Hobbyists and school clubs want a small camera drone that they can put together themselves and fly from the pilot's seat: one phone steers it, and a second phone in a cardboard headset shows its live view. The product is a kit for a pocket-sized hexacopter with a forward-looking 720p camera.

Buyers are beginners. They assemble the kit by hand, with no tools, glue or soldering, and must be able to change the battery and replace a broken piece in the same way. Wrong assembly should be hard, above all for the connectors and for whatever comes off to reach the battery or the camera. Clubs already own single-cell lithium chargers, so the drone has to run from one 3.7 V cell that can be taken out for charging.

It flies in rooms and, on still dry days, in gardens. It will land hard, often on one corner first, and it will be dropped. Between flights it lies ready to fly in its carton.

| Subject | Target or limit |
|---|---|
| Yearly volume | 2,000 kits |
| Size ready to fly, propellers turning | within 210 x 210 mm, 50 mm high |
| Flying mass | 100 g at most |
| Flight time | 7 minutes of hover on a charge |
| Supply | 3.7 V nominal, 21 W average in hover |
| Hard landing | 5 g, all of it on one point of contact, no damage |
| Flat drop on a hard floor | 0.3 m, still flies |
| Control and video reach | 15 m in the open |
| Surroundings | 5 to 35 °C, sunlight, no rain |
| Price | kit sells at USD 65; parts and packing at most USD 30 |

## Design

**What the brief means in newtons and watts**

I aim for 85 g, which leaves room under the 100 g limit. As drawn it comes nearer 90: 49.5 g of bought parts, 12 of board, about 26 of plastic, and leads and chips. So about 5 g must come off; the sums here are for 85 g. Each of six rotors then carries 14 g in hover. A landing at 5 g gives 0.085 x 9.81 x 5 = 4.2 N; I use 4.3 N and put it all on one leg. Full thrust pulls each motor up with 0.25 N at most.

Seven minutes at 21 W take 2.45 Wh. An 800 mAh cell holds 2.96 Wh, so 17% stays in reserve.

**Six rotors in a 210 mm carton**

The propellers are 55 mm, on a 130 mm motor circle. Neighbours stand 65 mm apart, so about 10 mm is left between their tips, and the span is 185 mm.

- 45 mm propellers would make a smaller drone. At equal thrust and efficiency, power rises as the diameter falls: about 20 W for the motors becomes 24.4 W. With 1 W for the camera, seven minutes take 2.97 Wh, which empties the cell.
- 63 mm propellers with the same gap need a 146 mm circle and span 209 mm. That leaves half a millimetre a side in the carton.

Neighbouring rotors turn in opposite directions, so differences in speed give yaw as well as roll and pitch.

**Brushed motors, because of the price**

Brushless motors last longer, but each needs a three-phase controller. A brushed coreless motor needs one transistor and a diode, and the USD 30 limit decides for it. The 7 x 20 mm motor has a 1 mm shaft and drives the propeller directly.

A propeller needs about 0.7 mN m in hover and 1.0 at full throttle. The motor gives 1.1 mN m at 1.5 A and 3.5 at stall. Its own two bronze bushes carry the shaft. Full throttle lifts about 22 g a rotor, 132 g in all, or 1.55 times the weight.

**The circuit board is the frame**

A separate frame would be 142 mm across, the largest mould of the set, and would still need a board on it. Instead the board itself grows six arms. It is 1.6 mm FR4, a hexagon 50 mm across its flats, and weighs about 12 g bare.

Each arm has two struts 3.1 mm wide. The window between them gives room for the clips and the leg's hook, which a single beam would block. With 4.3 N under one leg, 45 mm from the hub, the struts see 4.3 x 45 / (2 x 1.32 mm³) = 73 MPa. FR4 bears several times that.

**Battery above, camera below**

With the cell under the camera, the legs would grow by its 5.5 mm and a 1.5 mm floor, and the height from 43.6 to 50.6 mm. So the cell lies on top and the camera hangs below.

A deck stands 3 mm above the frame and covers the chips. Its two lugs would also go in back to front, so a rib on one of them drops into a slot that only one side of the frame has. The wrong way round, the rib lands on 1.4 mm of board and holds the deck up. A tray hangs 3.9 mm below the frame and clears the 3.4 mm motor sockets. The tray's clips catch lugs of the deck through two arm windows, with 0.8 mm of overlap, so the two hold the frame between them without screws.

**A motor pod that a leg locks**

Each motor is pushed into a slit sleeve, and the holder slides from outside into a fork at the arm's end. Something has to stop it sliding out again. A V-shaped leg does: one limb goes into a socket of the holder, the other passes through its tail and hooks 1.3 mm over the frame. A leg moulded on the holder would save a piece, but would leave the fork without a lock, and a broken leg would cost a holder.

**Sliding lids with a detent**

Battery cover and camera housing both have hooks that pass through windows and slide forward, by 12.4 and 11.4 mm, past detents on spring fingers. A pair of detents should let go at about 9 N. Foam pads take up the play: one presses the cell up into its cover with about 7 N, the other presses the video board down with about 4 N. Keels on the cover and unequal hooks on the housing allow one way round only.

**Moulds or printers**

Besides the bought parts a kit has 16 plastic pieces, so a year has 32,000. At 10 minutes each, printing takes 5,300 hours; moulding at 30 seconds takes 270. The joints also rely on crush ribs that stand 0.15 mm or less into their neighbour, which a mould repeats better. So there are six moulds, and one holder and one leg serve all six arms and both motor versions.

Moulding asks for draft, 1 degree on most walls, and for windows under the clips' lips so that steel can form them. The shells are ASA, which stands sunlight better than ABS. Holders and legs are PA6, which takes the springing. A motor goes into its holder with about 20 N, but may need 60 N while the nylon is dry, so the holders are moistened before packing and sealed in bags. The pads are die-cut foam.

**Leads and plugs**

Each motor's 26 AWG pair leaves through the holder's tail beside the leg, follows the underside of a strut and ends in a two-pin PicoBlade plug rated 2.5 A. The camera's plug is of another series, so the two cannot be swapped. Full throttle draws 6 x 1.5 + 0.3 = 9.3 A through 20 AWG leads, a 15 A fuse and a 15 A XT30 plug. Pulling that plug stops everything. No motor lead passes the corner with the Bluetooth module.

Motors, propellers, protected cell, camera module and connectors are bought.

**Order of assembly**

The board comes soldered and tested.

1. Pass each motor's plug down through its holder, press the motor in and lay its leads in the tail.
2. Slide the holders into their forks and push the legs up until they hook.
3. Set the deck on.
4. Press the camera pad into the tray, join camera, housing and tray with the camera's plug passed up through the tray, plug in the motor and camera leads, and push the tray up until it clips.
5. Press in the battery pad, and slide on the cover with the cell.
6. Press on the propellers and plug in the battery.

For a new battery, pull the plug, turn the blades of the two rear propellers aside, because they reach over the cover once it has slid back, then slide the cover back and lift it off.

**Check against the brief**

The changes asked for here and under the weak spots are not yet in the model below; weight, guards, fuses, firmware, motor plugs, the question of a switch and the costing hold up its release.

| Target | Verdict |
|---|---|
| 2,000 kits a year | met: 270 hours of moulding, with six moulds, not counting the guards' |
| 210 x 210 x 50 mm | met: about 185 x 168 x 43.6 mm without guards, which have 12 mm a side to fit in |
| 100 g | open: near 90 g as drawn, without guards |
| 7 minutes, 3.7 V, 21 W | cell voltage met; power missed as drawn, about 22.8 W at 90 g; at 85 g time and power to be tested, 17% reserve by calculation, without guards |
| 5 g on one point | to be tested; 73 MPa in the struts and 12 MPa in the leg by calculation |
| 0.3 m flat drop | to be tested |
| 15 m reach | to be tested |
| Cell out for charging | comes out with the cover; clubs must be asked whether their chargers take its XT30 plug, or need an adapter |
| Ready to fly in its carton | open: plugged in, 0.33 A empties the cell in 2.4 hours; it needs a switch, or the client's word that the plug may stay out |
| 5 to 35 °C, sunlight | to be tested with new motor fuses; the present ones may trip in warm air |
| No tools, glue or soldering | met for assembly by the joints; push forces, and freeing legs and clips by hand for a repair, to be tested |
| Hard to assemble wrongly | partly met: cover, housing, tray, deck and the plugs' polarity are keyed; motors, propellers and the choice of motor socket rely on colours, markings and lead length. Each motor version needs its own plug series, with the two innermost motor sockets moved outward until the leads are too short for any other socket that fits; whether the clips leave room for those two sockets, and whether two shaft sizes can keep the propellers apart, has to be found out |
| USD 30 | not costed, which must be done before release; board as frame, brushed motors and shared moulds serve it |

The weak spots:

- Thrust falls to about 1.2 times the weight at 3.6 V, so the last minutes are sluggish. Whether it still steers with guards on has to be worked out.
- A lost link can drop the drone, and so can the pack, which cuts off under 3.0 V and over 60 °C. The firmware, no part of this design, must land it first and keep the motors off until armed. Only two leads come from the pack, so the firmware can't read its thermistor: the board needs a temperature sensor of its own at the cell.
- The housing stands only 4.5 mm off the floor and its nose 3.4 mm. Above a drop of about 8 cm it lands too; two tray ribs then take the blow.
- The Bluetooth module clears the tray by 1.2 mm, a gap that may close in a flat drop from about 0.35 m. That is little margin over 0.3 m, so a thinner module or a dip in the tray has to widen the gap.
- On a board at 55 °C a motor's resettable fuse holds about 1.35 A, less than the 1.5 A of full throttle. Long climbs in warm air may trip it. A motor that stops can drop the drone on someone, so the fuse must hold 1.5 A at 55 °C and, by test, still open on a motor blocked at 5 °C with the cell nearly empty. The 1.75 A fuse misses this. One of 2 A would hold 1.54 A, but is sure to open only at 4 A, and a motor blocked on a cell at 3.0 V takes 3.75 A at most. Which protection does both has to be worked out.
- The propellers have no guards. Each must get one round its outer side, clear of the battery cover as it lifts off. Each gram of them adds about 0.35 W to a hover that already takes the full 21 W at 85 g, so their shape and weight have to be worked out, and the weight saved elsewhere.

design.py (build123d, millimetres) builds the pieces and their assembly, and ends with product, the parts list, where each made piece names the folder of its shop programs. Its other words: bodies: what moves as one, the first standing still; joins: how the copies of a body hold; joints: a tree, each at 0 in the pose drawn; cables: drawn only; order: each copy with the way it comes from, and how far; show: about six seconds of the product at work; yearly: how many are made in a year; spec: the ratings, loads, sizes and flows of such a product; drives: what moves each axis; balances: it walks, flies, swims or balances. Part 1 of 2:

FILE: design.py
"""VR drone: a clip-together camera hexacopter. The camera looks along -y."""
import math

from build123d import *


PLAY = 0.3  # between moulded pieces
DRAFT, FINE_DRAFT, SHUT_DRAFT = 1, 0.6, 3  # on walls, in bores and on ribs, and where steel shuts on steel
GUIDE = 0.1  # on each side of what is guided
SEAT = 0.05  # where a sprung catch bears
BARB = 0.8  # what a catch overlaps
LEAD_IN = 0.3
DETENT, DETENT_ON, DETENT_LAND, DETENT_OFF = 0.7, 1.4, 0.2, 0.5  # its height and lengths: 27 degrees on, 55 off
FINGER_W, FINGER_L, FINGER_SLIT = 1.5, 11, 1  # the spring that carries a detent, 2.5 N/mm; a pair lets go at 9 N
ROOT_R = 0.5  # at the roots of springs and walls
RIB_D, RIB_CRUSH, RIB_LEAD = 1.2, 0.15, 1.2  # a round crush rib: how far it stands into what it grips, and the length of its point
FROM_BELOW = (Align.CENTER, Align.CENTER, Align.MIN)
FROM_ABOVE = (Align.CENTER, Align.CENTER, Align.MAX)

# Rotor ring. Along an arm, x runs outward from the motor axis.
ROTORS = 6
ROTOR_RADIUS = 65
ARM_ANGLES = [360 / ROTORS * k for k in range(ROTORS)]
SPIN = [1 if k % 2 else -1 for k in range(ROTORS)]  # 1 is anticlockwise, seen from above
LEAD_SIDES = [1, -1, 1, -1, 1, -1]  # the strut under which each motor's leads run; none passes the radio's corner

# Frame: the flight board itself, routed from FR4
FRAME_Z, FRAME_T = 22.4, 1.6
FRAME_TOP = FRAME_Z + FRAME_T
HUB_FLAT = 25  # from the middle to a side of the hexagon
HUB_CORNER = HUB_FLAT * math.tan(math.radians(30))
STRUT_W, STRUT_ANGLE = 3.1, 10
WEB_X = -10
FORK_W, FORK_ROOT, FORK_CORNER = 8.6, -5, 3.6
PRONG_KNEE, PRONG_TIP, PRONG_TIP_Y = 3, 6, 5.1
NUB_Y, NUB_D = 2.5, 1.6
NOTCH_W, NOTCH_DEPTH = 7, 0.6
ROUTER_R = 0.5

# Coreless motor 720, sold in a clockwise and an anticlockwise version
CAN_D, CAN_L, CAN_WALL, CAN_END = 7, 20, 0.35, 0.5
MOTOR_Z = 16
SHAFT_D, SHAFT_OUT = 1, 5
TUBE_D, TUBE_Z = 2.4, 5.5
BUSH_D, BUSH_L, BUSH_PLAY = 1.9, 2, 0.03
MAGNET_D, MAGNET_L = 4.7, 12
CUP_D, CUP_BORE, CUP_Z, CUP_L, CUP_HUB = 6, 5, 4, 14.5, 1.3
COMMUTATOR_D, COMMUTATOR_Z = 1.8, 1.8
CAP_L, CAP_SEAT = 1.5, 0.8
BRUSH_T, BRUSH_L, BRUSH_H, BRUSH_TIP = 0.3, 3.2, 1.6, 0.9
TERMINAL_PITCH = 1.6

# Propeller
PROP_D, PROP_Z = 55, 38.7
PROP_HUB_D, PROP_HUB_H = 3.8, 4.4
PROP_BORE = SHAFT_D - 0.015  # sold at 0.95 and stretched by the shaft
BLADE_Z = 3.8
BLADE = [(0, 3.6, 1.1, 0), (4, 4, 1.1, 7), (9, 5.4, 1, 12), (14, 6.6, 1, 12), (19, 7, 0.9, 11), (24, 6.5, 0.9, 10), (PROP_D / 2, 5.4, 0.8, 9)]  # radius, chord, thickness, angle

# Motor holder, from the frame's underside
BASE_H, HOLDER_W = 8.2, 10
BASE_WAIST, NOSE_X, NOSE_R = 2, 4.4, 4.2
TAIL_X, TAIL_W, TAIL_CUT_X, TAIL_CUT_H = -11.7, 6.8, 2.6, 3.8
BEAD, BEAD_H = 0.5, 2.4
SLEEVE_D, SLEEVE_TOP, CROWN_D, CROWN_H, CROWN_R, SLEEVE_CHAMFER = 13, 12.4, 9.2, 1.7, 1, 0.5
NECK_H, NECK_W = 2, FORK_W - 2 * SEAT
WEDGE_L = 3.5  # a wedge under each side of the sleeve crushes on the prong and clamps it to the base
SLIT_W = 1
BORE_D, BORE_RIBS = 7.2, (30, 150, 210, 330)  # the bore has draft and clears the can; four ribs guide it in the closed base, and grip it above the neck, where the sleeve's halves spring
WINDOW_W, WINDOW_Z, WINDOW_TOP = 6, 3.5, 10
LEAD_HOLE_D = 5.8  # it passes the motor's plug
HOLLOW_X, HOLLOW_W, HOLLOW_R, HOLLOW_ROOF = (-9.5, -4.8), 5.5, 0.5, 1.2  # the tail is cored from below, and the leads run in it beside the leg
SLOT_X, LEAD_GAP = -8.7, 2.4

# Leg, from the floor
LEG_W, FOOT_T = 3, 2.7
HEEL_X, TOE_X, TOE_R = -1.1, 6.7, 1.5
POST_T, POST_TOP = 2.2, 19.4  # the short limb is pressed home in its socket, between four ribs
POST_RIB_L = 2  # those ribs grip only its end, so that a thumb pushes it home
LIMB_ANGLE = 27.5
HOOK_BACK, HOOK_X, HOOK_TOP = -13.1, -8.7, 27.1
HOOK_T, HOOK_R = 2.5, 0.3
HOOK_CHAMFER = (1.4, 0.7)  # it springs the hook past that web

# Deck, from the frame's top
SHELL_T = 1.5
DECK_FLAT, DECK_GAP = 25.3, 3
DECK_TOP = FRAME_TOP + DECK_GAP + SHELL_T
END_FOOT, SIDE_FOOT = 8, 3.5
LUG_X, LUG_L, LUG_T, LUG_DROP = 27.4, 16, 1.2, 3.6
LATCH_Z = -2
KEY_T = 1.1  # two ribs inside each lug
WAY_KEY = 2  # a third rib, in one lug, stands this far into a slot that only one side of the frame has, so that the deck goes on one way only
DECK_WINDOW_X, DECK_WINDOW_W, DECK_KEY_Y, DECK_KEY_L = 14.2, 7, -0.5, 12
PAD_W, PAD_L, PAD_T, PAD_R, PAD_Y = 12, 24, 4, 2, -7  # soft foam between the cover's hooks, 7 N at 32% squeeze
PAD_RECESS, PAD_RIM, PAD_GRIP = 0.9, 1.1, 0.8  # a pad is this much larger than its pocket

# Battery and its cover, from the deck's top
CELL_W, CELL_T, CELL_R, CELL_Z = 25, 5.5, 1, 1.8
POUCH_L, GUARD_L = 65, 3  # pouch size 552565; the protection board and its thermistor lie across its rear end, under the wrap
CELL_L = POUCH_L + GUARD_L
COVER_W, COVER_L, COVER_CORNER, COVER_RIM = 30, 73, 7, 6
COVER_TOP = CELL_Z + CELL_T + SHELL_T
END_WINDOW_APEX, END_WINDOW_KNEE, END_WINDOW_CORNER = 10.7, 23.5, 3.5
SIDE_WINDOW_X, SIDE_WINDOW_SHORT, SIDE_WINDOW_LONG = 3, 4.3, 12.7
SKIRT_T, SKIRT_H, TAB_T = 1.6, 3, 2
CHEEK_TOP, CHEEK_FOOT = (-25, 11), (-13, 3)
FRONT_TAB_H = COVER_TOP - PLAY  # it slides over the deck
SEAM_X, SEAM = 2, 0.3
REAR_TAB_H = 5.5  # the battery leads pass beside it
FLANGE_OUT, FLANGE_T, SOLE_T = 2.3, 1.2, 0.9
COVER_HOOK_L = 10
KEEL_Y, KEEL_L = -17.5, 2.5  # a keel ahead of each hook lengthens its guide, and lets the cover on one way only

# Tray, from its top face
TRAY_GAP = 3.9
TRAY_TOP = FRAME_Z - TRAY_GAP
TRAY_Y, TRAY_END_X, CLIP_L = 16.3, 14.3, 20
CLIP_X, CLIP_TOP, CLIP_T, CLIP_ROOT, CLIP_CHAMFER = 30.3, 5.8, 1.6, 27.3, 1
LIP_L, LIP_OVER = 12, 0.8  # each clip has a lip over a window, and springs on the two straps beside it
STAND_W, STAND_BEVEL, REAR_STAND_X = 10, (2, 1.2), 8
TRAY_WINDOW_X, TRAY_WINDOW_W, TRAY_KEY_Y, TRAY_KEY_L = 16.3, 6.6, -0.5, 9
LEAD_WINDOW = [(6.7, -2.5), (6.7, -1), (4.2, 5)]
VENT_Y, VENT_W, VENT_L = 8.5, 3, 13
TRAY_KEY = 1.5  # one window and its hook are this much shorter, so that the housing goes on one way only
SUNK_T = 1  # the right hook stands under the radio module, so its flange lies flush in the tray, on a sunk ledge; both are this thick
BEARER_T, BEARERS = 1.2, [(-13, 20), (11, 22)]  # y and half length of the two ribs over the housing's rim
CAMERA_PAD_W, CAMERA_PAD_L, CAMERA_PAD_T, CAMERA_PAD_Y = 22, 7, 4, -6.7  # soft foam on the video board, 4 N at 30% squeeze
CAMERA_RIM_H, PLINTH_H, PLINTH_SLOT = 2.6, 1.4, 1.5  # the rim round that pad, and its floor, which two slots core out

# Camera housing, from its underside
HOUSING_Z, HOUSING_H = 4.5, 10.5
HOUSING_W, HOUSING_L, HOUSING_FRONT = 33, 42, -23.5
HOUSING_WALL, HOUSING_FLOOR, HOUSING_R = 1.3, 1, 0.8
HOUSING_PARTING = HOUSING_H - 1  # the walls lean in from here down
LENS_X, LENS_Z, LENS_WINDOW_D = -4.6, 4.6, 7
SNOUT_W, SNOUT_L, SNOUT_DROP, SNOUT_STEP, SNOUT_R, SNOUT_WALL = 11.6, 6, 1.1, 0.3, 2, 1
PORT_X, PORT_W, PORT_H = 10.2, 5.2, 2.3
SHOULDER_OUT = 1.6
RIB_T, RIB_L, RIB_INSET = 1.1, 4.5, 3.5
CATCH_T, CATCH_L, CATCH_OVER, CATCH_X, CATCH_WINDOW = 1.1, 6.5, 0.6, (-5.5, 3.5), 1.1

# Wi-Fi camera, from the lens axis' height
CAMERA_D, CAMERA_L = 7.4, 6.3
VIDEO_LEFT, VIDEO_RIGHT = HOUSING_WALL + PLAY - HOUSING_W / 2, 13
VIDEO_FRONT, VIDEO_L = HOUSING_FRONT + HOUSING_WALL + PLAY, 32
VIDEO_REAR = VIDEO_FRONT + VIDEO_L
VIDEO_TOP, VIDEO_T, SHIELD_H = CAMERA_D / 2, 1, 3
LENS_D, LENS_T, LENS_SUNK = 3, 1, 0.3

# Sockets under the frame, from their middle, the mouth toward +x. A shell: width, height, back and mouth;
# a nose, which is the part of the plug that goes in: width, height, key and depth; a grip, which stays outside: length, width and height
# Molex PicoBlade sockets 53261 and plugs 51021 for the motors
PICO_PITCH, PICO_SHELL, PICO_NOSE, PICO_GRIP = 1.25, (4.25, 3.4, -1.6, 2.6), (3.25, 2.4, 0.6, 2.8), (1.2, 4.25, 3.2)
PICO_EARS = (2.8, 7.65, 1.6)
MOTOR_SOCKET_AT = [(9, 3.3), (19.8, 6), (19.8, 6), (9, 3.3), (19.8, 3), (19.8, 3)]  # along its arm, and toward its leads' strut
PLUS_PIN = 1  # pin 1 lies to the left of the way that the mouth faces, seen from above
TAIL_L, TAIL_SIDE = 1.2, 0.3  # a solder tail

# JST SH socket and plug for the camera: another series, so that it takes no motor's plug
SH_PITCH, SH_SHELL, SH_NOSE, SH_GRIP = 1, (4, 2.9, -1.7, 2.6), (3, 1.9, 0.5, 3), (2, 4, 2.7)
CAMERA_SOCKET_AT = (0.3, -10.6)

# AMASS XT30PW socket and XT30U plug for the pack, from the middle of the pins
XT_PITCH, XT_SHELL, XT_NOSE, XT_GRIP = 5, (9.9, 5.2, 4.1, 13.1), (8.7, 4, 1.2, 6), (4, 9.9, 4.8)
XT_HOLE, XT_PIN = 1.9, 1.5
XT_EAR_X, XT_EAR_PITCH, XT_EAR_T, XT_EAR_HOLE, XT_EAR_PIN = 10, 11, 0.6, 1, 0.8
BATTERY_SOCKET_AT = (0, 13)
PIN_L = FRAME_T + 0.5
PLUG_GRIP = 0.04

# Leads
WIRE_D, WIRE_BEND, WIRE_PITCH = 0.8, 2.4, 0.9  # 26 AWG, thin wall
BATTERY_WIRE_D, BATTERY_TAB_X, BATTERY_LOOP_Y = 1.6, 10.4, 41  # 20 AWG
CAMERA_WIRE_D = 0.7  # 28 AWG
STRUT_JOIN, STRUT_LEAVE, STRUT_SWEEP = 47, 28, 11  # a motor's leads join their strut, and leave it no nearer the middle, this far ahead of their plug
ANTENNA_D = 0.8
CAMERA_DROP_Y, CAMERA_LOOP_X, CAMERA_LOOP_R, CAMERA_PADS_X = 0.5, 8, 3.4, -9


def mirrored(half):
    """The corners of an outline that is symmetric about the x axis."""
    return [(x, -y) for x, y in reversed(half) if y] + list(half)


def outline(corners):
    """The same corners, running anticlockwise."""
    area = sum(a[0] * b[1] - b[0] * a[1] for a, b in zip(corners, corners[1:] + corners[:1]))
    return corners if area > 0 else corners[::-1]


def slope(angle):
    return math.tan(math.radians(angle))


def upright(part, axis=Axis.Z):
    """The faces that run along an axis, and so want draft."""
    return part.faces().filter_by(lambda face: abs(face.normal_at().dot(axis.direction)) < 1e-6)


def strut_edge(x):
    """The outer edge of a strut, x from the middle of the frame."""
    return HUB_CORNER - (x - HUB_FLAT) * math.tan(math.radians(STRUT_ANGLE))


def limb_edge(z):
    """The leg's long limb, on the side toward the motor, z from the floor: it bears on the lower edge of the frame's web."""
    return WEB_X + (FRAME_Z - z) * slope(LIMB_ANGLE)


def turned(x, y, angle):
    a = math.radians(angle)
    return x * math.cos(a) - y * math.sin(a), x * math.sin(a) + y * math.cos(a)


# Sockets on the frame's underside: x, y, and the way that the mouth faces
MOTOR_SOCKETS = [(*turned(along, side * across, a), a) for (along, across), side, a in zip(MOTOR_SOCKET_AT, LEAD_SIDES, ARM_ANGLES)]
CAMERA_SOCKET = (*CAMERA_SOCKET_AT, 90)
BATTERY_SOCKET = (*BATTERY_SOCKET_AT, 90)

# A locked hook ends this far ahead of its window, against the detent
HOOK_STANDS = DETENT_ON + DETENT_LAND + DETENT_OFF * (1 - GUIDE / DETENT) + SEAT
COVER_HOOK_Y = DECK_KEY_Y - HOOK_STANDS - COVER_HOOK_L
HOUSING_HOOK_Y = TRAY_KEY_Y - HOOK_STANDS - TRAY_KEY_L


def at_socket(socket, ahead, across):
    x, y, facing = socket
    dx, dy = turned(ahead, across, facing)
    return x + dx, y + dy


def frame_outline():
    web, knee, tip = (ROTOR_RADIUS + x for x in (WEB_X, PRONG_KNEE, PRONG_TIP))
    with BuildSketch() as arm:
        Polygon(*outline(mirrored([(0, 0), (HUB_FLAT, HUB_CORNER), (knee, strut_edge(knee)), (tip, PRONG_TIP_Y)])), align=None)
        Polygon(*outline(mirrored([(HUB_FLAT, HUB_CORNER - STRUT_W), (web, strut_edge(web) - STRUT_W)])), align=None, mode=Mode.SUBTRACT)
        with Locations((web, NUB_Y), (web, -NUB_Y)):
            Circle(NUB_D / 2)  # the leg's hook stands between the nubs
        with Locations((HUB_FLAT, 0)):
            RectangleRounded(2 * NOTCH_DEPTH, NOTCH_W, ROUTER_R, mode=Mode.SUBTRACT)
        with Locations((ROTOR_RADIUS + FORK_ROOT, 0)):
            RectangleRounded(2 * PRONG_TIP - 2 * FORK_ROOT, FORK_W, FORK_CORNER, align=(Align.MIN, Align.CENTER), mode=Mode.SUBTRACT)
        fillet([v for v in arm.vertices() if v.X in (HUB_FLAT, web) and NOTCH_W / 2 < abs(v.Y) < HUB_CORNER - 1], ROUTER_R)
        chamfer([v for v in arm.vertices() if abs(v.X - tip) < 1e-6 and abs(v.Y) < PRONG_TIP_Y - 1e-6], LEAD_IN)
    with BuildSketch() as frame:
        with PolarLocations(0, ROTORS):
            add(arm.sketch)
        fillet([v for v in frame.vertices() if abs(math.hypot(v.X, v.Y) - 2 * HUB_CORNER) < 1e-3], 2 * ROUTER_R)
        with Locations((-HUB_FLAT, 0)):  # the slot for the deck's third rib, away from the radio's corner
            RectangleRounded(2 * (WAY_KEY + PLAY), KEY_T + 2 * PLAY, ROUTER_R, mode=Mode.SUBTRACT)
    return frame.sketch


def make_frame():
    with BuildPart() as frame:
        extrude(frame_outline(), FRAME_T)
        with Locations(*[at_socket(BATTERY_SOCKET, 0, side * XT_PITCH / 2) for side in (1, -1)]):
            Hole(XT_HOLE / 2)
        with Locations(*[at_socket(BATTERY_SOCKET, XT_EAR_X, side * XT_EAR_PITCH / 2) for side in (1, -1)]):
            Hole(XT_EAR_HOLE / 2)
    return frame.part


def crush_rib(length):
    """It stands on z = 0, its point upward."""
    with BuildPart() as rib:
        with BuildSketch(Plane.XZ):
            Polygon((0, 0), (RIB_D / 2, 0), (RIB_D / 2, length - RIB_LEAD), (RIB_D / 10, length), (0, length), align=None)
        revolve(axis=Axis.Z)
    return rib.part


def motor_rib():
    """It stands on the motor's seat, and swells by its crush along the neck; the sleeve's halves spring off the core pin."""
    seat, full = MOTOR_Z - FRAME_Z, RIB_D / 2
    with BuildPart() as rib:
        with BuildSketch(Plane.XZ):
            Polygon((0, seat), (full - RIB_CRUSH, seat), (full - RIB_CRUSH, 0), (full, NECK_H), (full, SLEEVE_TOP - RIB_LEAD), (RIB_D / 10, SLEEVE_TOP), (0, SLEEVE_TOP), align=None)
        revolve(axis=Axis.Z)
    return rib.part


def holder_bore():
    """The room for the motor, with its seat, lead-in and ribs, and the slit across the sleeve."""
    seat, rib = MOTOR_Z - FRAME_Z, (CAN_D + RIB_D) / 2 - RIB_CRUSH
    mouth, grip = BORE_D / 2 + (SLEEVE_TOP - seat) * slope(FINE_DRAFT), motor_rib()
    with BuildPart() as bore:
        with BuildSketch(Plane.XZ):
            Polygon((0, seat), (BORE_D / 2, seat), (mouth, SLEEVE_TOP - LEAD_IN), (mouth + LEAD_IN, SLEEVE_TOP), (0, SLEEVE_TOP), align=None)
        revolve(axis=Axis.Z)
        with Locations(*[turned(rib, 0, angle) for angle in BORE_RIBS]):
            add(grip, mode=Mode.SUBTRACT)
        with BuildPart() as slit:
            Box(SLIT_W, HOLDER_W + SLIT_W, SLEEVE_TOP, align=FROM_BELOW)
            draft(upright(slit), Plane.XY, -FINE_DRAFT)
    return bore.part


def holder_hollows():
    """What is cored from the underside: the hole for the plug, the way of the leads, and the socket of the leg's short limb."""
    seat, roof, post = MOTOR_Z - FRAME_Z, POST_TOP - FRAME_Z, TOE_X - POST_T / 2
    rib = crush_rib(POST_RIB_L)
    with BuildPart() as hollows:
        with BuildSketch(Plane.XY.offset(-BASE_H)):
            Circle(LEAD_HOLE_D / 2)
            Rectangle(2 * HOLLOW_R - HOLLOW_X[1], HOLLOW_W - PLAY, align=(Align.MAX, Align.CENTER))
        extrude(amount=BASE_H + seat, taper=DRAFT)
        with BuildSketch(Plane((HOLLOW_X[0], 0, -BASE_H))):
            RectangleRounded(HOLLOW_X[1] - HOLLOW_X[0], HOLLOW_W, HOLLOW_R, align=(Align.MIN, Align.CENTER))
        extrude(amount=BASE_H - HOLLOW_ROOF, taper=FINE_DRAFT)
        with BuildPart() as socket:
            with Locations((post, 0, roof)):
                Box(POST_T + 2 * SEAT, LEG_W + 2 * SEAT, BASE_H + roof, align=FROM_ABOVE)
                Box(POST_T + 2 * SEAT, LEG_W / 2, -roof - HOLLOW_ROOF, align=FROM_BELOW)  # it is cored on, between two ledges
            draft(upright(socket), Plane.XY.offset(roof), FINE_DRAFT)
            along, across = (POST_T + RIB_D - RIB_CRUSH) / 2, (LEG_W + RIB_D - RIB_CRUSH) / 2
            with Locations(*[Pos(post + x, y, roof) * Rot(180, 0, 0) for x, y in ((along, 0), (-along, 0), (0, across), (0, -across))]):
                add(rib, mode=Mode.SUBTRACT)
    return hollows.part


def make_motor_holder():
    bore, hollows = holder_bore(), holder_hollows()
    side, lean = HOLDER_W / 2, slope(DRAFT)
    with BuildPart() as holder:
        with BuildSketch():  # base
            Polygon(*outline(mirrored([(TAIL_X, TAIL_W / 2), (-BASE_WAIST, side - BASE_WAIST * lean), (0, side), (BASE_WAIST, side - BASE_WAIST * lean), (NOSE_X + NOSE_R / 4, NOSE_R * math.sqrt(15) / 4)])), align=None)
            with Locations((NOSE_X, 0)):
                Circle(NOSE_R)
        extrude(amount=-BASE_H)
        with BuildPart(Plane((NOSE_X + BEAD / 2, 0, -BASE_H))) as bead:
            Cylinder(NOSE_R + BEAD / 2, BEAD_H, align=FROM_BELOW)
            fillet(bead.edges().sort_by(Axis.Z)[-1], BEAD)
        with BuildSketch():  # neck, which slides into the fork and stops on its root
            RectangleRounded(-2 * FORK_ROOT, NECK_W, FORK_CORNER)
        extrude(amount=NECK_H)
        with BuildPart():  # sleeve
            with BuildSketch(Plane.XZ) as sleeve:
                Polygon((0, NECK_H), (SLEEVE_D / 2 - SLEEVE_CHAMFER, NECK_H), (SLEEVE_D / 2, NECK_H + SLEEVE_CHAMFER), (SLEEVE_D / 2, SLEEVE_TOP - CROWN_H), (CROWN_D / 2, SLEEVE_TOP), (0, SLEEVE_TOP), align=None)
                fillet(sleeve.vertices().group_by(Axis.Y)[-2], CROWN_R)
            revolve(axis=Axis.Z)
            with BuildSketch(Plane.XZ):
                Polygon((-WEDGE_L, NECK_H), (-SLIT_W, FRAME_T - RIB_CRUSH), (SLIT_W, FRAME_T - RIB_CRUSH), (WEDGE_L, NECK_H), align=None)
            extrude(amount=side - LEAD_IN, both=True)
            with BuildSketch():  # its two flats
                Polygon(*outline(mirrored([(-SLEEVE_D, side - SLEEVE_D * lean), (0, side), (SLEEVE_D, side - SLEEVE_D * lean)])), align=None)
            extrude(amount=SLEEVE_TOP, mode=Mode.INTERSECT)
        add([bore, hollows], mode=Mode.SUBTRACT)
        with BuildPart(mode=Mode.SUBTRACT) as windows:  # arched windows
            with BuildSketch(Plane.YZ.offset(SLIT_W)):
                with Locations((0, WINDOW_TOP - WINDOW_W / 2)):
                    Circle(WINDOW_W / 2)
                    Rectangle(WINDOW_W, WINDOW_TOP - WINDOW_W / 2 - WINDOW_Z, align=(Align.CENTER, Align.MAX))
            extrude(amount=SLEEVE_D / 2)
            draft(upright(windows, Axis.X), Plane.YZ.offset(SLEEVE_D / 2), -FINE_DRAFT)
            mirror(about=Plane.YZ)
        with BuildSketch(Plane.XZ):
            Polygon((TAIL_X, -BASE_H), (TAIL_X + TAIL_CUT_X, -BASE_H), (TAIL_X, TAIL_CUT_H - BASE_H), align=None)
        extrude(amount=HOLDER_W, both=True, mode=Mode.SUBTRACT)
        with BuildSketch(Plane.YZ.offset(SLOT_X)):  # slot for the leg's long limb
            Rectangle(LEG_W + PLAY, BASE_H, align=(Align.CENTER, Align.MAX))
            with Locations((0, -HOLLOW_ROOF)):  # the leads leave beside it
                Rectangle(HOLLOW_W - PLAY, LEAD_GAP, align=(Align.CENTER, Align.MAX))
            with Locations((0, MOTOR_Z - FRAME_Z)):  # no feather edge where the core breaks out
                Rectangle(HOLLOW_W - PLAY, BASE_H, align=(Align.CENTER, Align.MAX))
        extrude(amount=TAIL_X - SLOT_X, mode=Mode.SUBTRACT)
    return holder.part


def make_leg():
    post, neck, lip = TOE_X - POST_T, HOOK_BACK + HOOK_T, HOOK_TOP - HOOK_T
    knee, throat = (HEEL_X - HOOK_BACK) / slope(LIMB_ANGLE), FRAME_Z + (WEB_X - neck) / slope(LIMB_ANGLE)
    with BuildPart() as leg:
        with BuildSketch() as side:
            Polygon((HEEL_X, 0), (TOE_X, 0), (TOE_X, POST_TOP), (post, POST_TOP), (post, FOOT_T), (limb_edge(FOOT_T), FOOT_T),
                    (neck, throat), (neck, lip), (HOOK_X, lip), (HOOK_X, HOOK_TOP - HOOK_CHAMFER[1]), (HOOK_X - HOOK_CHAMFER[0], HOOK_TOP), (HOOK_BACK, HOOK_TOP), (HOOK_BACK, knee), align=None)
            chamfer(side.vertices().filter_by_position(Axis.Y, POST_TOP, POST_TOP), LEAD_IN)
            fillet(side.vertices().group_by(Axis.Y)[-1].sort_by(Axis.X)[0], HOOK_R)
            fillet(side.vertices().group_by(Axis.Y)[0].sort_by(Axis.X)[-1], TOE_R)
            fillet(side.vertices().filter_by_position(Axis.Y, FOOT_T, FOOT_T), HOOK_R)
        extrude(amount=LEG_W / 2, taper=DRAFT)
        mirror(about=Plane.XY)
    return leg.part


def keyholes(window_x, window_w, key_y, key_l, web_in, web_out, end):
    """Two windows that take a hook each, and the slots that guide the hooks forward to end, past a detent on a spring finger."""
    inner, outer, crest = web_in - GUIDE, web_out + GUIDE, key_y - DETENT_ON
    with BuildSketch() as holes:
        with Locations((window_x, key_y)):
            Rectangle(window_w, key_l + 2 * PLAY, align=(Align.CENTER, Align.MIN))
        Polygon((inner, end - GUIDE), (outer, end - GUIDE), (outer, crest), (outer + LEAD_IN, key_y), (inner, key_y),
                (inner + DETENT, crest), (inner + DETENT, crest - DETENT_LAND), (inner, crest - DETENT_LAND - DETENT_OFF), align=None)
        with Locations((inner - FINGER_W - FINGER_SLIT / 2, key_y + (FINGER_SLIT - FINGER_L) / 2)):
            SlotOverall(FINGER_L + FINGER_SLIT, FINGER_SLIT, rotation=90)
        mirror(about=Plane.YZ)
    return holes.sketch


def lug_face(z):
    """The outside of a lug of the deck, which splays toward its barb; z from the frame's top."""
    return LUG_X - (z - LATCH_Z) * slope(SHUT_DRAFT)


def make_deck():
    top, barb, key = DECK_GAP + SHELL_T, LUG_X + PLAY / 2 + BARB, HUB_FLAT - NOTCH_DEPTH + PLAY / 2
    underside = Plane.XY.offset(DECK_GAP)
    with BuildPart() as deck:
        with BuildSketch(underside):
            RegularPolygon(DECK_FLAT, 6, major_radius=False, rotation=30)
        extrude(amount=SHELL_T, taper=DRAFT)
        corner = DECK_FLAT / math.cos(math.radians(30))
        for angle in ARM_ANGLES:  # a foot at each corner
            with BuildPart() as foot:
                with BuildSketch():
                    with Locations(turned(0, corner, angle)):
                        RegularPolygon(SIDE_FOOT if angle % 180 else END_FOOT, 6, rotation=30)
                    RegularPolygon(DECK_FLAT, 6, major_radius=False, rotation=30, mode=Mode.INTERSECT)
                    RegularPolygon(DECK_FLAT - SHELL_T, 6, major_radius=False, rotation=30, mode=Mode.SUBTRACT)
                extrude(amount=DECK_GAP)
                draft(upright(foot), underside, -DRAFT)
        with BuildPart():  # barbed lugs, which the tray's clips catch
            with BuildSketch(Plane.XZ) as lug:
                Polygon((lug_face(-LUG_DROP) - LUG_T, -LUG_DROP), (LUG_X, -LUG_DROP), (barb, LATCH_Z - LEAD_IN), (barb, LATCH_Z), (LUG_X, LATCH_Z),
                        (lug_face(top), top), (HUB_FLAT, top), (HUB_FLAT, DECK_GAP), (lug_face(DECK_GAP) - LUG_T, DECK_GAP), align=None)
                fillet(lug.vertices().filter_by_position(Axis.Y, DECK_GAP, DECK_GAP).sort_by(Axis.X)[-1], ROOT_R)
                mirror(about=Plane.YZ)
            extrude(amount=LUG_L / 2, both=True)
            with BuildSketch(Plane.YZ):
                tip = LUG_L / 2 - (DECK_GAP + LUG_DROP) * slope(DRAFT)
                Polygon((tip, -LUG_DROP), (LUG_L / 2, DECK_GAP), (LUG_L / 2, top), (-LUG_L / 2, top), (-LUG_L / 2, DECK_GAP), (-tip, -LUG_DROP), align=None)
            extrude(amount=barb, both=True, mode=Mode.INTERSECT)
        with BuildPart() as keys:  # ribs that key it in the frame's notches
            with BuildSketch(underside):
                with Locations((key, (NOTCH_W - ROUTER_R - KEY_T) / 2)):
                    Rectangle(lug_face(DECK_GAP) - LEAD_IN - key, KEY_T, align=(Align.MIN, Align.CENTER))
            extrude(amount=-DECK_GAP - FRAME_T)
            draft(upright(keys), underside, -FINE_DRAFT)
            chamfer(keys.edges().group_by(Axis.Z)[0].group_by(Axis.X)[0], 2 * LEAD_IN)
            mirror(about=Plane.XZ)
            mirror(about=Plane.YZ)
        with BuildPart() as way_key:  # the rib that only one side of the frame takes
            with BuildSketch(underside):
                with Locations((WAY_KEY - HUB_FLAT, 0)):
                    Rectangle(lug_face(DECK_GAP) - LEAD_IN - HUB_FLAT + WAY_KEY, KEY_T, align=(Align.MAX, Align.CENTER))
            extrude(amount=-DECK_GAP - FRAME_T)
            draft(upright(way_key), underside, -FINE_DRAFT)
        with BuildSketch(underside):
            add(keyholes(DECK_WINDOW_X, DECK_WINDOW_W, DECK_KEY_Y, DECK_KEY_L, COVER_W / 2 - SKIRT_T, COVER_W / 2, KEEL_Y))
        extrude(amount=SHELL_T, mode=Mode.SUBTRACT)
        with BuildSketch(Plane((0, PAD_Y, DECK_GAP))):  # a sunk pocket holds the pad as the cell slides over it
            RectangleRounded(PAD_W - PAD_GRIP + 2 * PAD_RIM, PAD_L - PAD_GRIP + 2 * PAD_RIM, PAD_R + PAD_RIM)
        extrude(amount=SHELL_T - PAD_RECESS - PAD_RIM)
        with BuildSketch(Plane((0, PAD_Y, top))):
            RectangleRounded(PAD_W - PAD_GRIP, PAD_L - PAD_GRIP, PAD_R)
        extrude(amount=-PAD_RECESS, mode=Mode.SUBTRACT)
    return deck.part


def cheek_face(z):
    """The inside of a cheek of the cover, z from the deck's top."""
    return COVER_W / 2 - SKIRT_T - z * slope(FINE_DRAFT)


def make_battery_cover():
    x, y, under = COVER_W / 2, COVER_L / 2, COVER_TOP - SHELL_T
    wall, window, catch = cheek_face(COVER_TOP) - ROOT_R, x - COVER_RIM, -SHELL_T
    with BuildPart() as cover:
        with BuildSketch(Plane.XY.offset(under)) as plate:
            Rectangle(COVER_W, COVER_L)
            chamfer(plate.vertices(), COVER_CORNER)
        extrude(amount=SHELL_T, taper=DRAFT)
        with BuildSketch(Plane.XY.offset(under)):
            end = y - COVER_RIM
            end_window = mirrored([(END_WINDOW_APEX, 0), (END_WINDOW_KNEE, window), (end - END_WINDOW_CORNER, window), (end, window - END_WINDOW_CORNER)])
            side_window = mirrored([(SIDE_WINDOW_X, SIDE_WINDOW_SHORT), (window, SIDE_WINDOW_LONG)])
            for corners, turns in ((end_window, (90, 270)), (side_window, (0, 180))):
                for turn in turns:
                    Polygon(*outline(corners), rotation=turn, align=None)
        extrude(amount=SHELL_T, mode=Mode.SUBTRACT)
        with BuildPart():  # one side, then its mirror image
            with BuildSketch(Plane.YZ.offset(wall)):  # skirt and cheek
                skirt, run = COVER_TOP - SKIRT_H, y - COVER_CORNER
                Polygon((-run, under), (-run, skirt), (CHEEK_TOP[0], skirt), (CHEEK_FOOT[0], CELL_Z), (CHEEK_FOOT[0], PLAY), (CHEEK_FOOT[1], PLAY), (CHEEK_FOOT[1], CELL_Z),
                        (CHEEK_TOP[1], skirt), (run, skirt), (run, under), align=None)
                with Locations((KEEL_Y, PLAY)):  # the toe that carries the keel
                    Rectangle(CHEEK_FOOT[0] - KEEL_Y, skirt - PLAY, align=Align.MIN)
            extrude(amount=x - wall)
            with BuildSketch(Plane.XZ.offset(-CHEEK_FOOT[0])):  # the sole over the deck
                Polygon((x, PLAY), (x + FLANGE_OUT, PLAY), (x + FLANGE_OUT, PLAY + SOLE_T), (x, CELL_Z), align=None)
            extrude(amount=CHEEK_FOOT[0] - CHEEK_FOOT[1])
            with BuildSketch(Plane.XZ.offset(-COVER_HOOK_Y)):  # the hook, which the pad draws up against the deck
                Polygon((wall, PLAY), (wall, catch - FLANGE_T), (x + FLANGE_OUT, catch - FLANGE_T), (x + FLANGE_OUT, catch), (x, catch), (x, PLAY), align=None)
            extrude(amount=-COVER_HOOK_L)
            with BuildSketch(Plane.XZ.offset(-KEEL_Y)):
                Polygon((wall, PLAY), (x - SKIRT_T, catch + 2 * LEAD_IN), (x - SKIRT_T + LEAD_IN, catch), (x - LEAD_IN, catch), (x, catch + 2 * LEAD_IN), (x, PLAY), align=None)
            extrude(amount=-KEEL_L)
            with BuildSketch(Plane.XZ) as inside:  # the cell passes freely between the two
                low = catch - FLANGE_T
                Polygon((0, low), (cheek_face(low), low), (cheek_face(under), under), (0, under), align=None)
                fillet(inside.vertices().group_by(Axis.Y)[-1].sort_by(Axis.X)[-1], ROOT_R)
            extrude(amount=y, both=True, mode=Mode.SUBTRACT)
            mirror(about=Plane.YZ)
        for way, height in ((-1, FRONT_TAB_H), (1, REAR_TAB_H)):  # end tabs
            with BuildPart() as tab:
                with BuildSketch(Plane((0, way * (y - TAB_T / 2), under))):
                    Rectangle(COVER_W - 2 * COVER_CORNER, TAB_T)
                extrude(amount=SHELL_T - height)
                draft(upright(tab), Plane.XY.offset(under), -DRAFT)
                chamfer(tab.edges().filter_by(Axis.X).group_by(Axis.Z)[0], 1.5 * LEAD_IN)
        with BuildSketch(Plane((SEAM_X, -y, under))):  # the seam down the front tab
            RegularPolygon(SEAM, 4)
        extrude(amount=FRONT_TAB_H, both=True, mode=Mode.SUBTRACT)
    return cover.part


def clip_windows():
    """The room under the lip of each of the tray's clips."""
    lip, catch, inner = LUG_X + PLAY / 2 + BARB - LIP_OVER, FRAME_TOP + LATCH_Z + GUIDE - TRAY_TOP, CLIP_X - CLIP_T
    with BuildPart() as windows:
        with BuildSketch(Plane.XY.offset(catch)):
            with Locations((lip - LEAD_IN, 0)):
                Rectangle(inner - lip + LEAD_IN, LIP_L, align=(Align.MIN, Align.CENTER))
        extrude(amount=-catch - SHELL_T)
        draft(upright(windows), Plane.XY.offset(catch), SHUT_DRAFT)
        mirror(about=Plane.YZ)
    return windows.part


def make_tray():
    lip, catch, inner = LUG_X + PLAY / 2 + BARB - LIP_OVER, FRAME_TOP + LATCH_Z + GUIDE - TRAY_TOP, CLIP_X - CLIP_T
    rise, rim = CLIP_X - CLIP_ROOT, HOUSING_Z + HOUSING_H + GUIDE - TRAY_TOP
    knee = CLIP_ROOT - SHELL_T * slope(45 / 2)  # the slope is as thick as the plate
    underside, windows = Plane.XY.offset(-SHELL_T), clip_windows()
    with BuildPart() as tray:
        with BuildSketch(underside):
            Polygon(*outline(mirrored([(-CLIP_ROOT, CLIP_L / 2), (-DECK_FLAT, CLIP_L / 2), (-TRAY_END_X, TRAY_Y), (TRAY_END_X, TRAY_Y), (DECK_FLAT, CLIP_L / 2), (CLIP_ROOT, CLIP_L / 2)])), align=None)
        extrude(amount=SHELL_T, taper=DRAFT)
        ledge_w, ledge_l = SHOULDER_OUT + PLAY, TRAY_KEY_Y - HOUSING_HOOK_Y + PLAY
        with Locations((HOUSING_W / 2, TRAY_KEY_Y + TRAY_KEY)):  # the sunk ledge, and the recess over it
            Box(ledge_w + SUNK_T, ledge_l + SUNK_T, 2 * SUNK_T, align=(Align.MIN, Align.MAX, Align.MAX))
            Box(ledge_w, ledge_l, SUNK_T, align=(Align.MIN, Align.MAX, Align.MAX), mode=Mode.SUBTRACT)
        with BuildSketch(underside):
            add(keyholes(TRAY_WINDOW_X, TRAY_WINDOW_W, TRAY_KEY_Y, TRAY_KEY_L, HOUSING_W / 2 - HOUSING_WALL, HOUSING_W / 2, HOUSING_HOOK_Y))
            with Locations((HOUSING_W / 2 + GUIDE + LEAD_IN, TRAY_KEY_Y)):  # the key
                Rectangle(TRAY_WINDOW_W, TRAY_KEY, align=Align.MIN, mode=Mode.SUBTRACT)
            Polygon(*LEAD_WINDOW, *[(-x, y) for x, y in reversed(LEAD_WINDOW)], align=None)
            with Locations((0, VENT_Y)):
                Rectangle(VENT_L, VENT_W)
        extrude(amount=SHELL_T, both=True, mode=Mode.SUBTRACT)
        with BuildPart():  # clips
            head = CLIP_TOP - CLIP_CHAMFER
            back, face = CLIP_X - (head - rise + SHELL_T) * slope(DRAFT), inner + (CLIP_TOP - inner + knee) * slope(DRAFT)
            with BuildSketch(Plane.XZ):
                Polygon((CLIP_ROOT, -SHELL_T), (CLIP_X, rise - SHELL_T), (back, head), (CLIP_X - CLIP_CHAMFER * 2 / 3, CLIP_TOP), (face, CLIP_TOP), (inner, inner - knee), (knee, 0), (knee, -SHELL_T), align=None)
                mirror(about=Plane.YZ)
            extrude(amount=CLIP_L / 2, both=True)
            with BuildSketch(Plane.XZ):
                Polygon((lip, catch), (inner + LEAD_IN, catch), (inner + LEAD_IN, CLIP_TOP), (face, CLIP_TOP), (lip, catch + 2 * LEAD_IN), align=None)
                mirror(about=Plane.YZ)
            extrude(amount=LIP_L / 2, both=True)
            with BuildSketch(underside):
                Rectangle(4 * CLIP_X, CLIP_L)
            extrude(amount=SHELL_T + CLIP_TOP, taper=DRAFT, mode=Mode.INTERSECT)
        add(windows, mode=Mode.SUBTRACT)
        with BuildSketch(underside):  # stands, which bear on the frame
            half, (along, deep) = STAND_W / 2, STAND_BEVEL
            Polygon(*outline(mirrored([(TRAY_Y - SHELL_T, half), (TRAY_Y - deep, half), (TRAY_Y, half - along)])), rotation=-90, align=None)  # bevelled between two motor sockets
            with Locations(*[(side * REAR_STAND_X, TRAY_Y - SHELL_T / 2) for side in (1, -1)]):  # either side of the battery socket's pins
                Rectangle(half, SHELL_T)
        extrude(amount=SHELL_T + TRAY_GAP, taper=DRAFT)
        for y, half in BEARERS:  # they stiffen the plate past the keyholes, and take a blow from the housing's rim
            with BuildSketch(Plane.XZ.offset(-y)):
                flat = HOUSING_W / 2 + PLAY
                Polygon((-half, -SHELL_T), (-flat, rim), (flat, rim), (half, -SHELL_T), align=None)
            extrude(amount=BEARER_T / 2, both=True)
        with BuildPart() as pocket:  # the rim that grips the pad
            with BuildSketch(Plane((0, CAMERA_PAD_Y, -SHELL_T))):
                RectangleRounded(CAMERA_PAD_W - PAD_GRIP + 2 * PAD_RIM, CAMERA_PAD_L - PAD_GRIP + 2 * PAD_RIM, PAD_R + PAD_RIM)
            extrude(amount=-CAMERA_RIM_H)
            with BuildSketch(Plane((0, CAMERA_PAD_Y, -SHELL_T - PLINTH_H))):
                RectangleRounded(CAMERA_PAD_W - PAD_GRIP, CAMERA_PAD_L - PAD_GRIP, PAD_R)
            extrude(amount=-CAMERA_RIM_H, mode=Mode.SUBTRACT)
            with BuildSketch(Plane((0, CAMERA_PAD_Y, -SHELL_T))):
                with GridLocations(0, PLINTH_SLOT + PAD_RIM, 1, 2):
                    SlotOverall(CAMERA_PAD_W - 2 * PAD_RIM, PLINTH_SLOT)
            extrude(amount=-CAMERA_RIM_H, mode=Mode.SUBTRACT)
            draft(upright(pocket), underside, -DRAFT)
    return tray.part


def housing_room():
    """The inside of the camera housing, with the camera's pocket, up to the top of its hooks."""
    parting, top = Plane.XY.offset(HOUSING_PARTING), TRAY_TOP - HOUSING_Z + FLANGE_T
    with BuildPart() as room:
        with BuildPart() as pocket:
            with Locations((LENS_X, HOUSING_FRONT - SNOUT_L + SNOUT_WALL, SNOUT_WALL - SNOUT_DROP)):
                Box(SNOUT_W - 2 * SNOUT_WALL, SNOUT_L + HOUSING_WALL, top + SNOUT_DROP - SNOUT_WALL, align=(Align.CENTER, Align.MIN, Align.MIN))
            draft(upright(pocket), parting, -DRAFT)
            fillet(pocket.edges().filter_by(Axis.Y).group_by(Axis.Z)[0], SNOUT_R - SNOUT_WALL)
        with BuildPart() as bay:
            with BuildSketch(Plane((0, HOUSING_FRONT + HOUSING_L / 2, HOUSING_FLOOR))):
                RectangleRounded(HOUSING_W - 2 * HOUSING_WALL, HOUSING_L - 2 * HOUSING_WALL, HOUSING_R)
            extrude(amount=top - HOUSING_FLOOR)
            draft(upright(bay), parting, -DRAFT)
            fillet(bay.edges().group_by(Axis.Z)[0], HOUSING_FLOOR / 2)
    return room.part


def housing_port():
    """The notch in the housing's front wall."""
    with BuildPart() as port:
        with BuildSketch(Plane((PORT_X, HOUSING_FRONT, HOUSING_H))):
            Rectangle(PORT_W, 3 * HOUSING_WALL)
        extrude(amount=-PORT_H)
        draft(upright(port), Plane.XY.offset(HOUSING_H), -SHUT_DRAFT)
    return port.part


def catch_windows():
    """The room under the barb of each catch, down through the housing's floor."""
    catch = LENS_Z + VIDEO_TOP + PLAY
    with BuildPart() as windows:
        for x in CATCH_X:
            with BuildPart() as window:
                with Locations((x, VIDEO_REAR)):
                    Box(CATCH_L, CATCH_WINDOW, catch, align=(Align.CENTER, Align.MAX, Align.MIN))
                draft(upright(window), Plane.XY.offset(catch), SHUT_DRAFT)
    return windows.part


def make_camera_housing():
    x, wall, face = HOUSING_W / 2, HOUSING_W / 2 - HOUSING_WALL, HOUSING_FRONT - SNOUT_L
    tray_top, board_top = TRAY_TOP - HOUSING_Z, LENS_Z + VIDEO_TOP
    parting, floor = Plane.XY.offset(HOUSING_PARTING), Plane.XY.offset(HOUSING_FLOOR / 2)
    room, port, windows = housing_room(), housing_port(), catch_windows()
    with BuildPart() as housing:
        with Locations((0, HOUSING_FRONT + HOUSING_L / 2)):
            Box(HOUSING_W, HOUSING_L, HOUSING_PARTING, align=FROM_BELOW)
        draft(upright(housing), parting, -DRAFT)
        extrude(housing.faces().sort_by(Axis.Z)[-1], HOUSING_H - HOUSING_PARTING)
        levels = housing.edges().filter_by(Axis.X).group_by(Axis.Z)
        fillet(levels[0] + levels[-1], HOUSING_R)
        with BuildPart() as snout:
            with Locations((LENS_X, face, -SNOUT_DROP)):
                Box(SNOUT_W, SNOUT_L + HOUSING_WALL + 2 * SNOUT_WALL, HOUSING_PARTING + SNOUT_DROP, align=(Align.CENTER, Align.MIN, Align.MIN))
            draft(upright(snout), parting, -DRAFT)
            fillet(snout.edges().filter_by(Axis.Y).group_by(Axis.Z)[0], SNOUT_R)
            extrude(snout.faces().sort_by(Axis.Z)[-1], HOUSING_H - SNOUT_STEP - HOUSING_PARTING)
        with BuildPart(Plane((LENS_X + SNOUT_W / 2 + SNOUT_R, HOUSING_FRONT - SNOUT_R, HOUSING_PARTING))):  # blend between snout and front wall
            high, reach = HOUSING_PARTING - 2 * HOUSING_R, SNOUT_R + PLAY
            Box(reach, reach, high, align=(Align.MAX, Align.MIN, Align.MAX))
            Cone(SNOUT_R + high * slope(DRAFT), SNOUT_R, high, align=FROM_ABOVE, mode=Mode.SUBTRACT)
        with BuildSketch(Plane.XZ.offset(-HOUSING_HOOK_Y)):  # the hooks, which the pad draws down on the tray
            for side, catch, flange, ledge in ((-1, tray_top, FLANGE_T, SHELL_T),
                                               (1, tray_top - SUNK_T, SUNK_T, SUNK_T)):
                shoulder, root = catch - ledge - PLAY, HOUSING_H + catch - ledge - (tray_top - SHELL_T)
                hook = [(wall, HOUSING_PARTING), (x, HOUSING_PARTING), (x, root), (x + SHOULDER_OUT, root + SHOULDER_OUT / 2), (x + SHOULDER_OUT, shoulder), (x, shoulder), (x, catch),
                        (x + SHOULDER_OUT, catch), (x + SHOULDER_OUT, catch + flange), (wall, catch + flange)]
                Polygon(*outline([(side * across, z) for across, z in hook]), align=None)
        extrude(amount=-TRAY_KEY_L)
        with Locations((x, HOUSING_HOOK_Y, tray_top - SUNK_T)):  # this hook's flange passes the tray's key
            Box(SHOULDER_OUT, TRAY_KEY, SUNK_T, align=Align.MIN, mode=Mode.SUBTRACT)
        add([room, port], mode=Mode.SUBTRACT)
        with BuildSketch(Plane.XZ.offset(-face)):
            with Locations((LENS_X, LENS_Z)):
                Circle(LENS_WINDOW_D / 2)
        extrude(amount=-2 * SNOUT_WALL, mode=Mode.SUBTRACT)
        front, rear, behind = VIDEO_FRONT + RIB_INSET, VIDEO_REAR - RIB_INSET, VIDEO_REAR + PLAY + RIB_T / 2
        for side, length, top, places in ((-1, RIB_L, board_top - VIDEO_T, (front, rear)),  # ribs under the video board
                                          (1, RIB_L, board_top - VIDEO_T - SHIELD_H, (front, rear)),  # under its shield
                                          (1, wall - VIDEO_RIGHT - GUIDE, board_top, (front, rear)),  # beside it
                                          (-1, RIB_L, board_top, (behind,)), (1, RIB_L, board_top, (behind,))):  # and behind it
            with BuildSketch(floor):
                with Locations(*[(side * (wall + PLAY - length / 2), y) for y in places]):
                    Rectangle(length + 2 * PLAY, RIB_T)
            extrude(amount=top - HOUSING_FLOOR / 2, taper=FINE_DRAFT)
        with BuildPart():  # two spring catches over its rear edge
            catch, lean = board_top + PLAY, slope(SHUT_DRAFT)
            with BuildSketch(Plane.YZ):
                with Locations((VIDEO_REAR, 0)):
                    Polygon((0, 0), (CATCH_T + catch * lean, 0), (CATCH_T - (HOUSING_H - catch) * lean, HOUSING_H), (LEAD_IN, HOUSING_H), (-CATCH_OVER, catch + LEAD_IN), (-CATCH_OVER, catch), (0, catch), align=None)
            extrude(amount=wall, both=True)
            with BuildSketch():
                with Locations(*[(at, VIDEO_REAR) for at in CATCH_X]):
                    Rectangle(CATCH_L + 2 * catch * lean, CATCH_L)
            extrude(amount=HOUSING_H, taper=SHUT_DRAFT, mode=Mode.INTERSECT)
        add(windows, mode=Mode.SUBTRACT)
    return housing.part


def foam_pad(width, length, thickness):
    with BuildPart() as pad:
        with BuildSketch():
            RectangleRounded(width, length, PAD_R)
        extrude(amount=thickness)
    return pad.part


def make_battery_pad():
    return foam_pad(PAD_W, PAD_L, PAD_T)


def make_camera_pad():
    return foam_pad(CAMERA_PAD_W, CAMERA_PAD_L, CAMERA_PAD_T)


def make_battery():
    with BuildPart() as cell:
        Box(CELL_W, CELL_L, CELL_T, align=FROM_BELOW)
        fillet(cell.edges(), CELL_R)
    return cell.part


def make_video_board():
    with BuildPart() as board:
        corner = (Align.MAX, Align.MIN, Align.MAX)
        with Locations((VIDEO_RIGHT, VIDEO_FRONT, VIDEO_TOP)):
            Box(VIDEO_RIGHT - VIDEO_LEFT, VIDEO_L, VIDEO_T, align=corner)
            Box(VIDEO_RIGHT - LENS_X + CAMERA_D / 2, VIDEO_L, VIDEO_T + SHIELD_H, align=corner)  # the shield over encoder and radio
    return board.part


def make_camera():
    with BuildPart() as camera:
        with BuildSketch(Plane.XZ):
            Circle(CAMERA_D / 2)
            Rectangle(CAMERA_D, VIDEO_TOP, align=(Align.CENTER, Align.MIN))
        extrude(amount=CAMERA_L)
        with BuildSketch(Plane.XZ.offset(CAMERA_L)):
            Circle(LENS_D / 2)
        extrude(amount=-LENS_T - LENS_SUNK, mode=Mode.SUBTRACT)
    return camera.part


def make_lens():
    with BuildPart() as lens:
        with BuildSketch(Plane.XZ.offset(CAMERA_L - LENS_SUNK)):
            Circle(LENS_D / 2)
        extrude(amount=-LENS_T)
    return lens.part


def make_motor_can():
    with BuildPart() as can:
        with BuildSketch(Plane.XZ):  # the can, and the tube that carries magnet and bushes
            bore, end = CAN_D / 2 - CAN_WALL, CAN_L - CAN_END
            Polygon((bore, 0), (CAN_D / 2, 0), (CAN_D / 2, CAN_L), (BUSH_D / 2, CAN_L), (BUSH_D / 2, TUBE_Z), (TUBE_D / 2, TUBE_Z), (TUBE_D / 2, end), (bore, end), align=None)
        revolve(axis=Axis.Z)
    return can.part


def make_motor_magnet():
    with BuildPart() as magnet:
        Cylinder(MAGNET_D / 2, MAGNET_L, align=FROM_BELOW)
        Hole(TUBE_D / 2)
    return magnet.part


def make_motor_bush():
    with BuildPart() as bush:
        Cylinder(BUSH_D / 2, BUSH_L, align=FROM_BELOW)
        Hole((SHAFT_D + BUSH_PLAY) / 2)
    return bush.part


def make_motor_cap():
    with BuildPart() as cap:
        Cylinder(CAN_D / 2 - CAN_WALL, CAP_L, align=FROM_BELOW)
        with Locations((0, 0, CAP_SEAT)):
            Cylinder(COMMUTATOR_D / 2, CAP_L, align=FROM_BELOW, mode=Mode.SUBTRACT)
    return cap.part


def motor_brush(hand):
    """It trails on the commutator; hand is 1 in a motor that turns anticlockwise."""
    with BuildPart() as brush:
        with Locations(((COMMUTATOR_D + BRUSH_T) / 2, hand * (BRUSH_TIP - BRUSH_L / 2), CAP_L)):
            Box(BRUSH_T, BRUSH_L, BRUSH_H, align=FROM_BELOW)
    return brush.part


def make_motor_brush():
    return motor_brush(-1)


def make_motor_brush_ccw():
    return motor_brush(1)


def make_motor_shaft():
    with BuildPart() as shaft:
        with Locations((0, 0, CAP_SEAT + BUSH_PLAY)):
            Cylinder(SHAFT_D / 2, CAN_L + SHAFT_OUT - CAP_SEAT - BUSH_PLAY, align=FROM_BELOW)
        chamfer(shaft.edges().filter_by(GeomType.CIRCLE), SHAFT_D / 10)
    return shaft.part

def make_motor_winding():
    with BuildPart() as winding:
        with BuildSketch(Plane.XZ):  # commutator, hub and cup
            Polygon((SHAFT_D / 2, COMMUTATOR_Z), (COMMUTATOR_D / 2, COMMUTATOR_Z), (COMMUTATOR_D / 2, CUP_Z), (CUP_D / 2, CUP_Z), (CUP_D / 2, CUP_Z + CUP_L),
                    (CUP_BORE / 2, CUP_Z + CUP_L), (CUP_BORE / 2, CUP_Z + CUP_HUB), (SHAFT_D / 2, CUP_Z + CUP_HUB), align=None)
        revolve(axis=Axis.Z)
    return winding.part


def propeller(hand):
    """hand is 1 for a propeller that lifts when it turns anticlockwise, seen from above."""
    with BuildPart() as prop:
        for radius, chord, thickness, angle in [(-r, c, t, -a) for r, c, t, a in BLADE[:0:-1]] + BLADE:
            with BuildSketch(Plane.YZ.offset(radius)):
                with Locations((0, BLADE_Z)):
                    RectangleRounded(chord, thickness, 0.4 * thickness, rotation=hand * angle)
        loft()
        Cylinder(PROP_HUB_D / 2, PROP_HUB_H, align=FROM_BELOW)
        with BuildSketch(Plane.XZ):
            depth = MOTOR_Z + CAN_L + SHAFT_OUT - PROP_Z
            Polygon((0, 0), (PROP_BORE / 2 + LEAD_IN, 0), (PROP_BORE / 2, LEAD_IN), (PROP_BORE / 2, depth), (0, depth), align=None)
        revolve(axis=Axis.Z, mode=Mode.SUBTRACT)
    return prop.part


def make_propeller_cw():
    return propeller(-1)


def make_propeller_ccw():
    return propeller(1)


def keyed(width, height, key):
    """The section of a plug or its socket, with two corners cut off so that it goes in one way only."""
    with BuildSketch() as section:
        Rectangle(width, height)
        chamfer(section.vertices().group_by(Axis.X)[0], key)
    return section.sketch


def socket_shell(shell, nose):
    """The shell of a right-angle socket under the board."""
    (width, height, back, mouth), (*section, depth) = shell, nose
    with BuildPart() as part:
        with Locations((back, 0, 0)):
            Box(mouth - back, width, height, align=(Align.MIN, Align.CENTER, Align.MAX))
        with BuildSketch(Plane.YZ.offset(mouth)):
            with Locations((0, -height / 2)):
                add(keyed(*section))
        extrude(amount=-depth, mode=Mode.SUBTRACT)
    return part.part


def surface_socket(shell, nose, pitch):
    body = socket_shell(shell, nose)
    with BuildPart() as socket:
        add(body)
        with Locations((shell[2], 0)), GridLocations(0, pitch, 1, 2):  # solder tails
            Box(TAIL_L, TAIL_SIDE, TAIL_SIDE, align=(Align.MAX, Align.CENTER, Align.MAX))
    return socket.part


def plug(shell, nose, grip):
    (_, height, _, mouth), (nose_w, nose_h, key, depth) = shell, nose
    with BuildPart() as part:
        with BuildSketch(Plane.YZ.offset(mouth)):
            with Locations((0, -height / 2)):
                add(keyed(nose_w + PLUG_GRIP, nose_h + PLUG_GRIP, key))
        extrude(amount=-depth)
        with Locations((mouth, 0, -height / 2)):
            Box(*grip, align=(Align.MIN, Align.CENTER, Align.CENTER))
    return part.part


def plug_end(shell, grip):
    """Where the leads leave a plug: ahead of the socket's middle, and above the floor."""
    _, height, _, mouth = shell
    return mouth + grip[0], FRAME_Z - height / 2


def make_motor_socket():
    body, (length, span, height) = surface_socket(PICO_SHELL, PICO_NOSE, PICO_PITCH), PICO_EARS
    with BuildPart() as socket:
        add(body)
        with Locations((PICO_SHELL[3] - PLAY, 0)), GridLocations(0, (span + PICO_SHELL[0]) / 2, 1, 2):  # ears with solder nails
            Box(length, (span - PICO_SHELL[0]) / 2, height, align=(Align.MAX, Align.CENTER, Align.MAX))
    return socket.part


def make_motor_plug():
    return plug(PICO_SHELL, PICO_NOSE, PICO_GRIP)


def make_camera_socket():
    return surface_socket(SH_SHELL, SH_NOSE, SH_PITCH)


def make_camera_plug():
    return plug(SH_SHELL, SH_NOSE, SH_GRIP)


def make_battery_socket():
    body, (_, height, back, _) = socket_shell(XT_SHELL, XT_NOSE), XT_SHELL
    with BuildPart() as socket:
        add(body)
        with GridLocations(0, XT_PITCH, 1, 2):  # the two pins, bent up through the board
            with Locations((0, 0, -height / 2)):
                Cylinder(XT_PIN / 2, height / 2 + PIN_L, align=FROM_BELOW)
                with Locations((-XT_PIN, 0)):
                    Box(back + XT_PIN, XT_PIN + PLAY, XT_PIN, align=(Align.MIN, Align.CENTER, Align.CENTER))
        with Locations((XT_EAR_X, 0)):  # ears with solder pegs
            Box(2 * XT_EAR_HOLE, XT_EAR_PITCH + XT_EAR_HOLE, XT_EAR_T, align=FROM_ABOVE)
            with GridLocations(0, XT_EAR_PITCH, 1, 2):
                Cylinder(XT_EAR_PIN / 2, PIN_L, align=FROM_BELOW)
    return socket.part


def make_battery_plug():
    return plug(XT_SHELL, XT_NOSE, XT_GRIP)


def on_arm(k, z):
    return Rot(0, 0, ARM_ANGLES[k]) * Pos(ROTOR_RADIUS, 0, z)


def under_frame(x, y, facing):
    return Pos(x, y, FRAME_Z) * Rot(0, 0, facing)


def motor_lead(k, pole):
    """From the end cap through the holder's tail, beside the leg, then along a strut and into the plug.
    pole is 1 for the plus lead, which ends on pin 1; the two versions of the motor have it on opposite brushes."""
    side, (along, across), (ahead, plug_z) = LEAD_SIDES[k], MOTOR_SOCKET_AT[k], plug_end(PICO_SHELL, PICO_GRIP)
    lane, terminal = PLUS_PIN * pole * side, pole * SPIN[k] * side  # 1 for the lead that lies outermost under the strut, and at the end cap
    aside, above = lane * WIRE_PITCH / 2, terminal * WIRE_PITCH / 2
    beside, taper, plug_r = (LEG_W + HOLLOW_W) / 4 - SEAT, slope(STRUT_ANGLE), along + ahead
    low, notch, high = (FRAME_Z - BASE_H + MOTOR_Z) / 2, FRAME_Z - HOLLOW_ROOF - WIRE_PITCH - GUIDE, FRAME_Z - WIRE_PITCH / 2
    under_strut = lambda r, off, z: (r - ROTOR_RADIUS, strut_edge(r) - STRUT_W / 2 + off, z)
    way = [((0, terminal * TERMINAL_PITCH / 2, MOTOR_Z), (-0.8, 0.3, -0.5)),
           ((HOLLOW_X[1], beside, low + above), (-1, 0, 0.2)),
           (((HOLLOW_X[0] + HOLLOW_X[1]) / 2 - WIRE_D + above, beside, notch - 1.5 * WIRE_PITCH + above), (-0.5, 0, 0.85)),
           ((TAIL_X, beside, notch + above), (-1, 0, 0.1)),
           ((TAIL_X - WIRE_BEND - PLAY, beside + WIRE_BEND + PLAY, (notch + high) / 2 + above), (-0.2, 1, 0.2)),
           (under_strut(STRUT_JOIN, 0, high - WIRE_PITCH / 2 + above), (-1, taper, 0)),
           (under_strut(max(plug_r + STRUT_SWEEP, STRUT_LEAVE), aside, high), (-1, taper, 0)),
           ((plug_r - ROTOR_RADIUS, across + lane * PICO_PITCH / 2, plug_z), (-1, 0, 0))]
    return [["airframe", [*turned(ROTOR_RADIUS + p[0], side * p[1], ARM_ANGLES[k]), p[2]], [*turned(d[0], side * d[1], ARM_ANGLES[k]), d[2]]] for p, d in way]
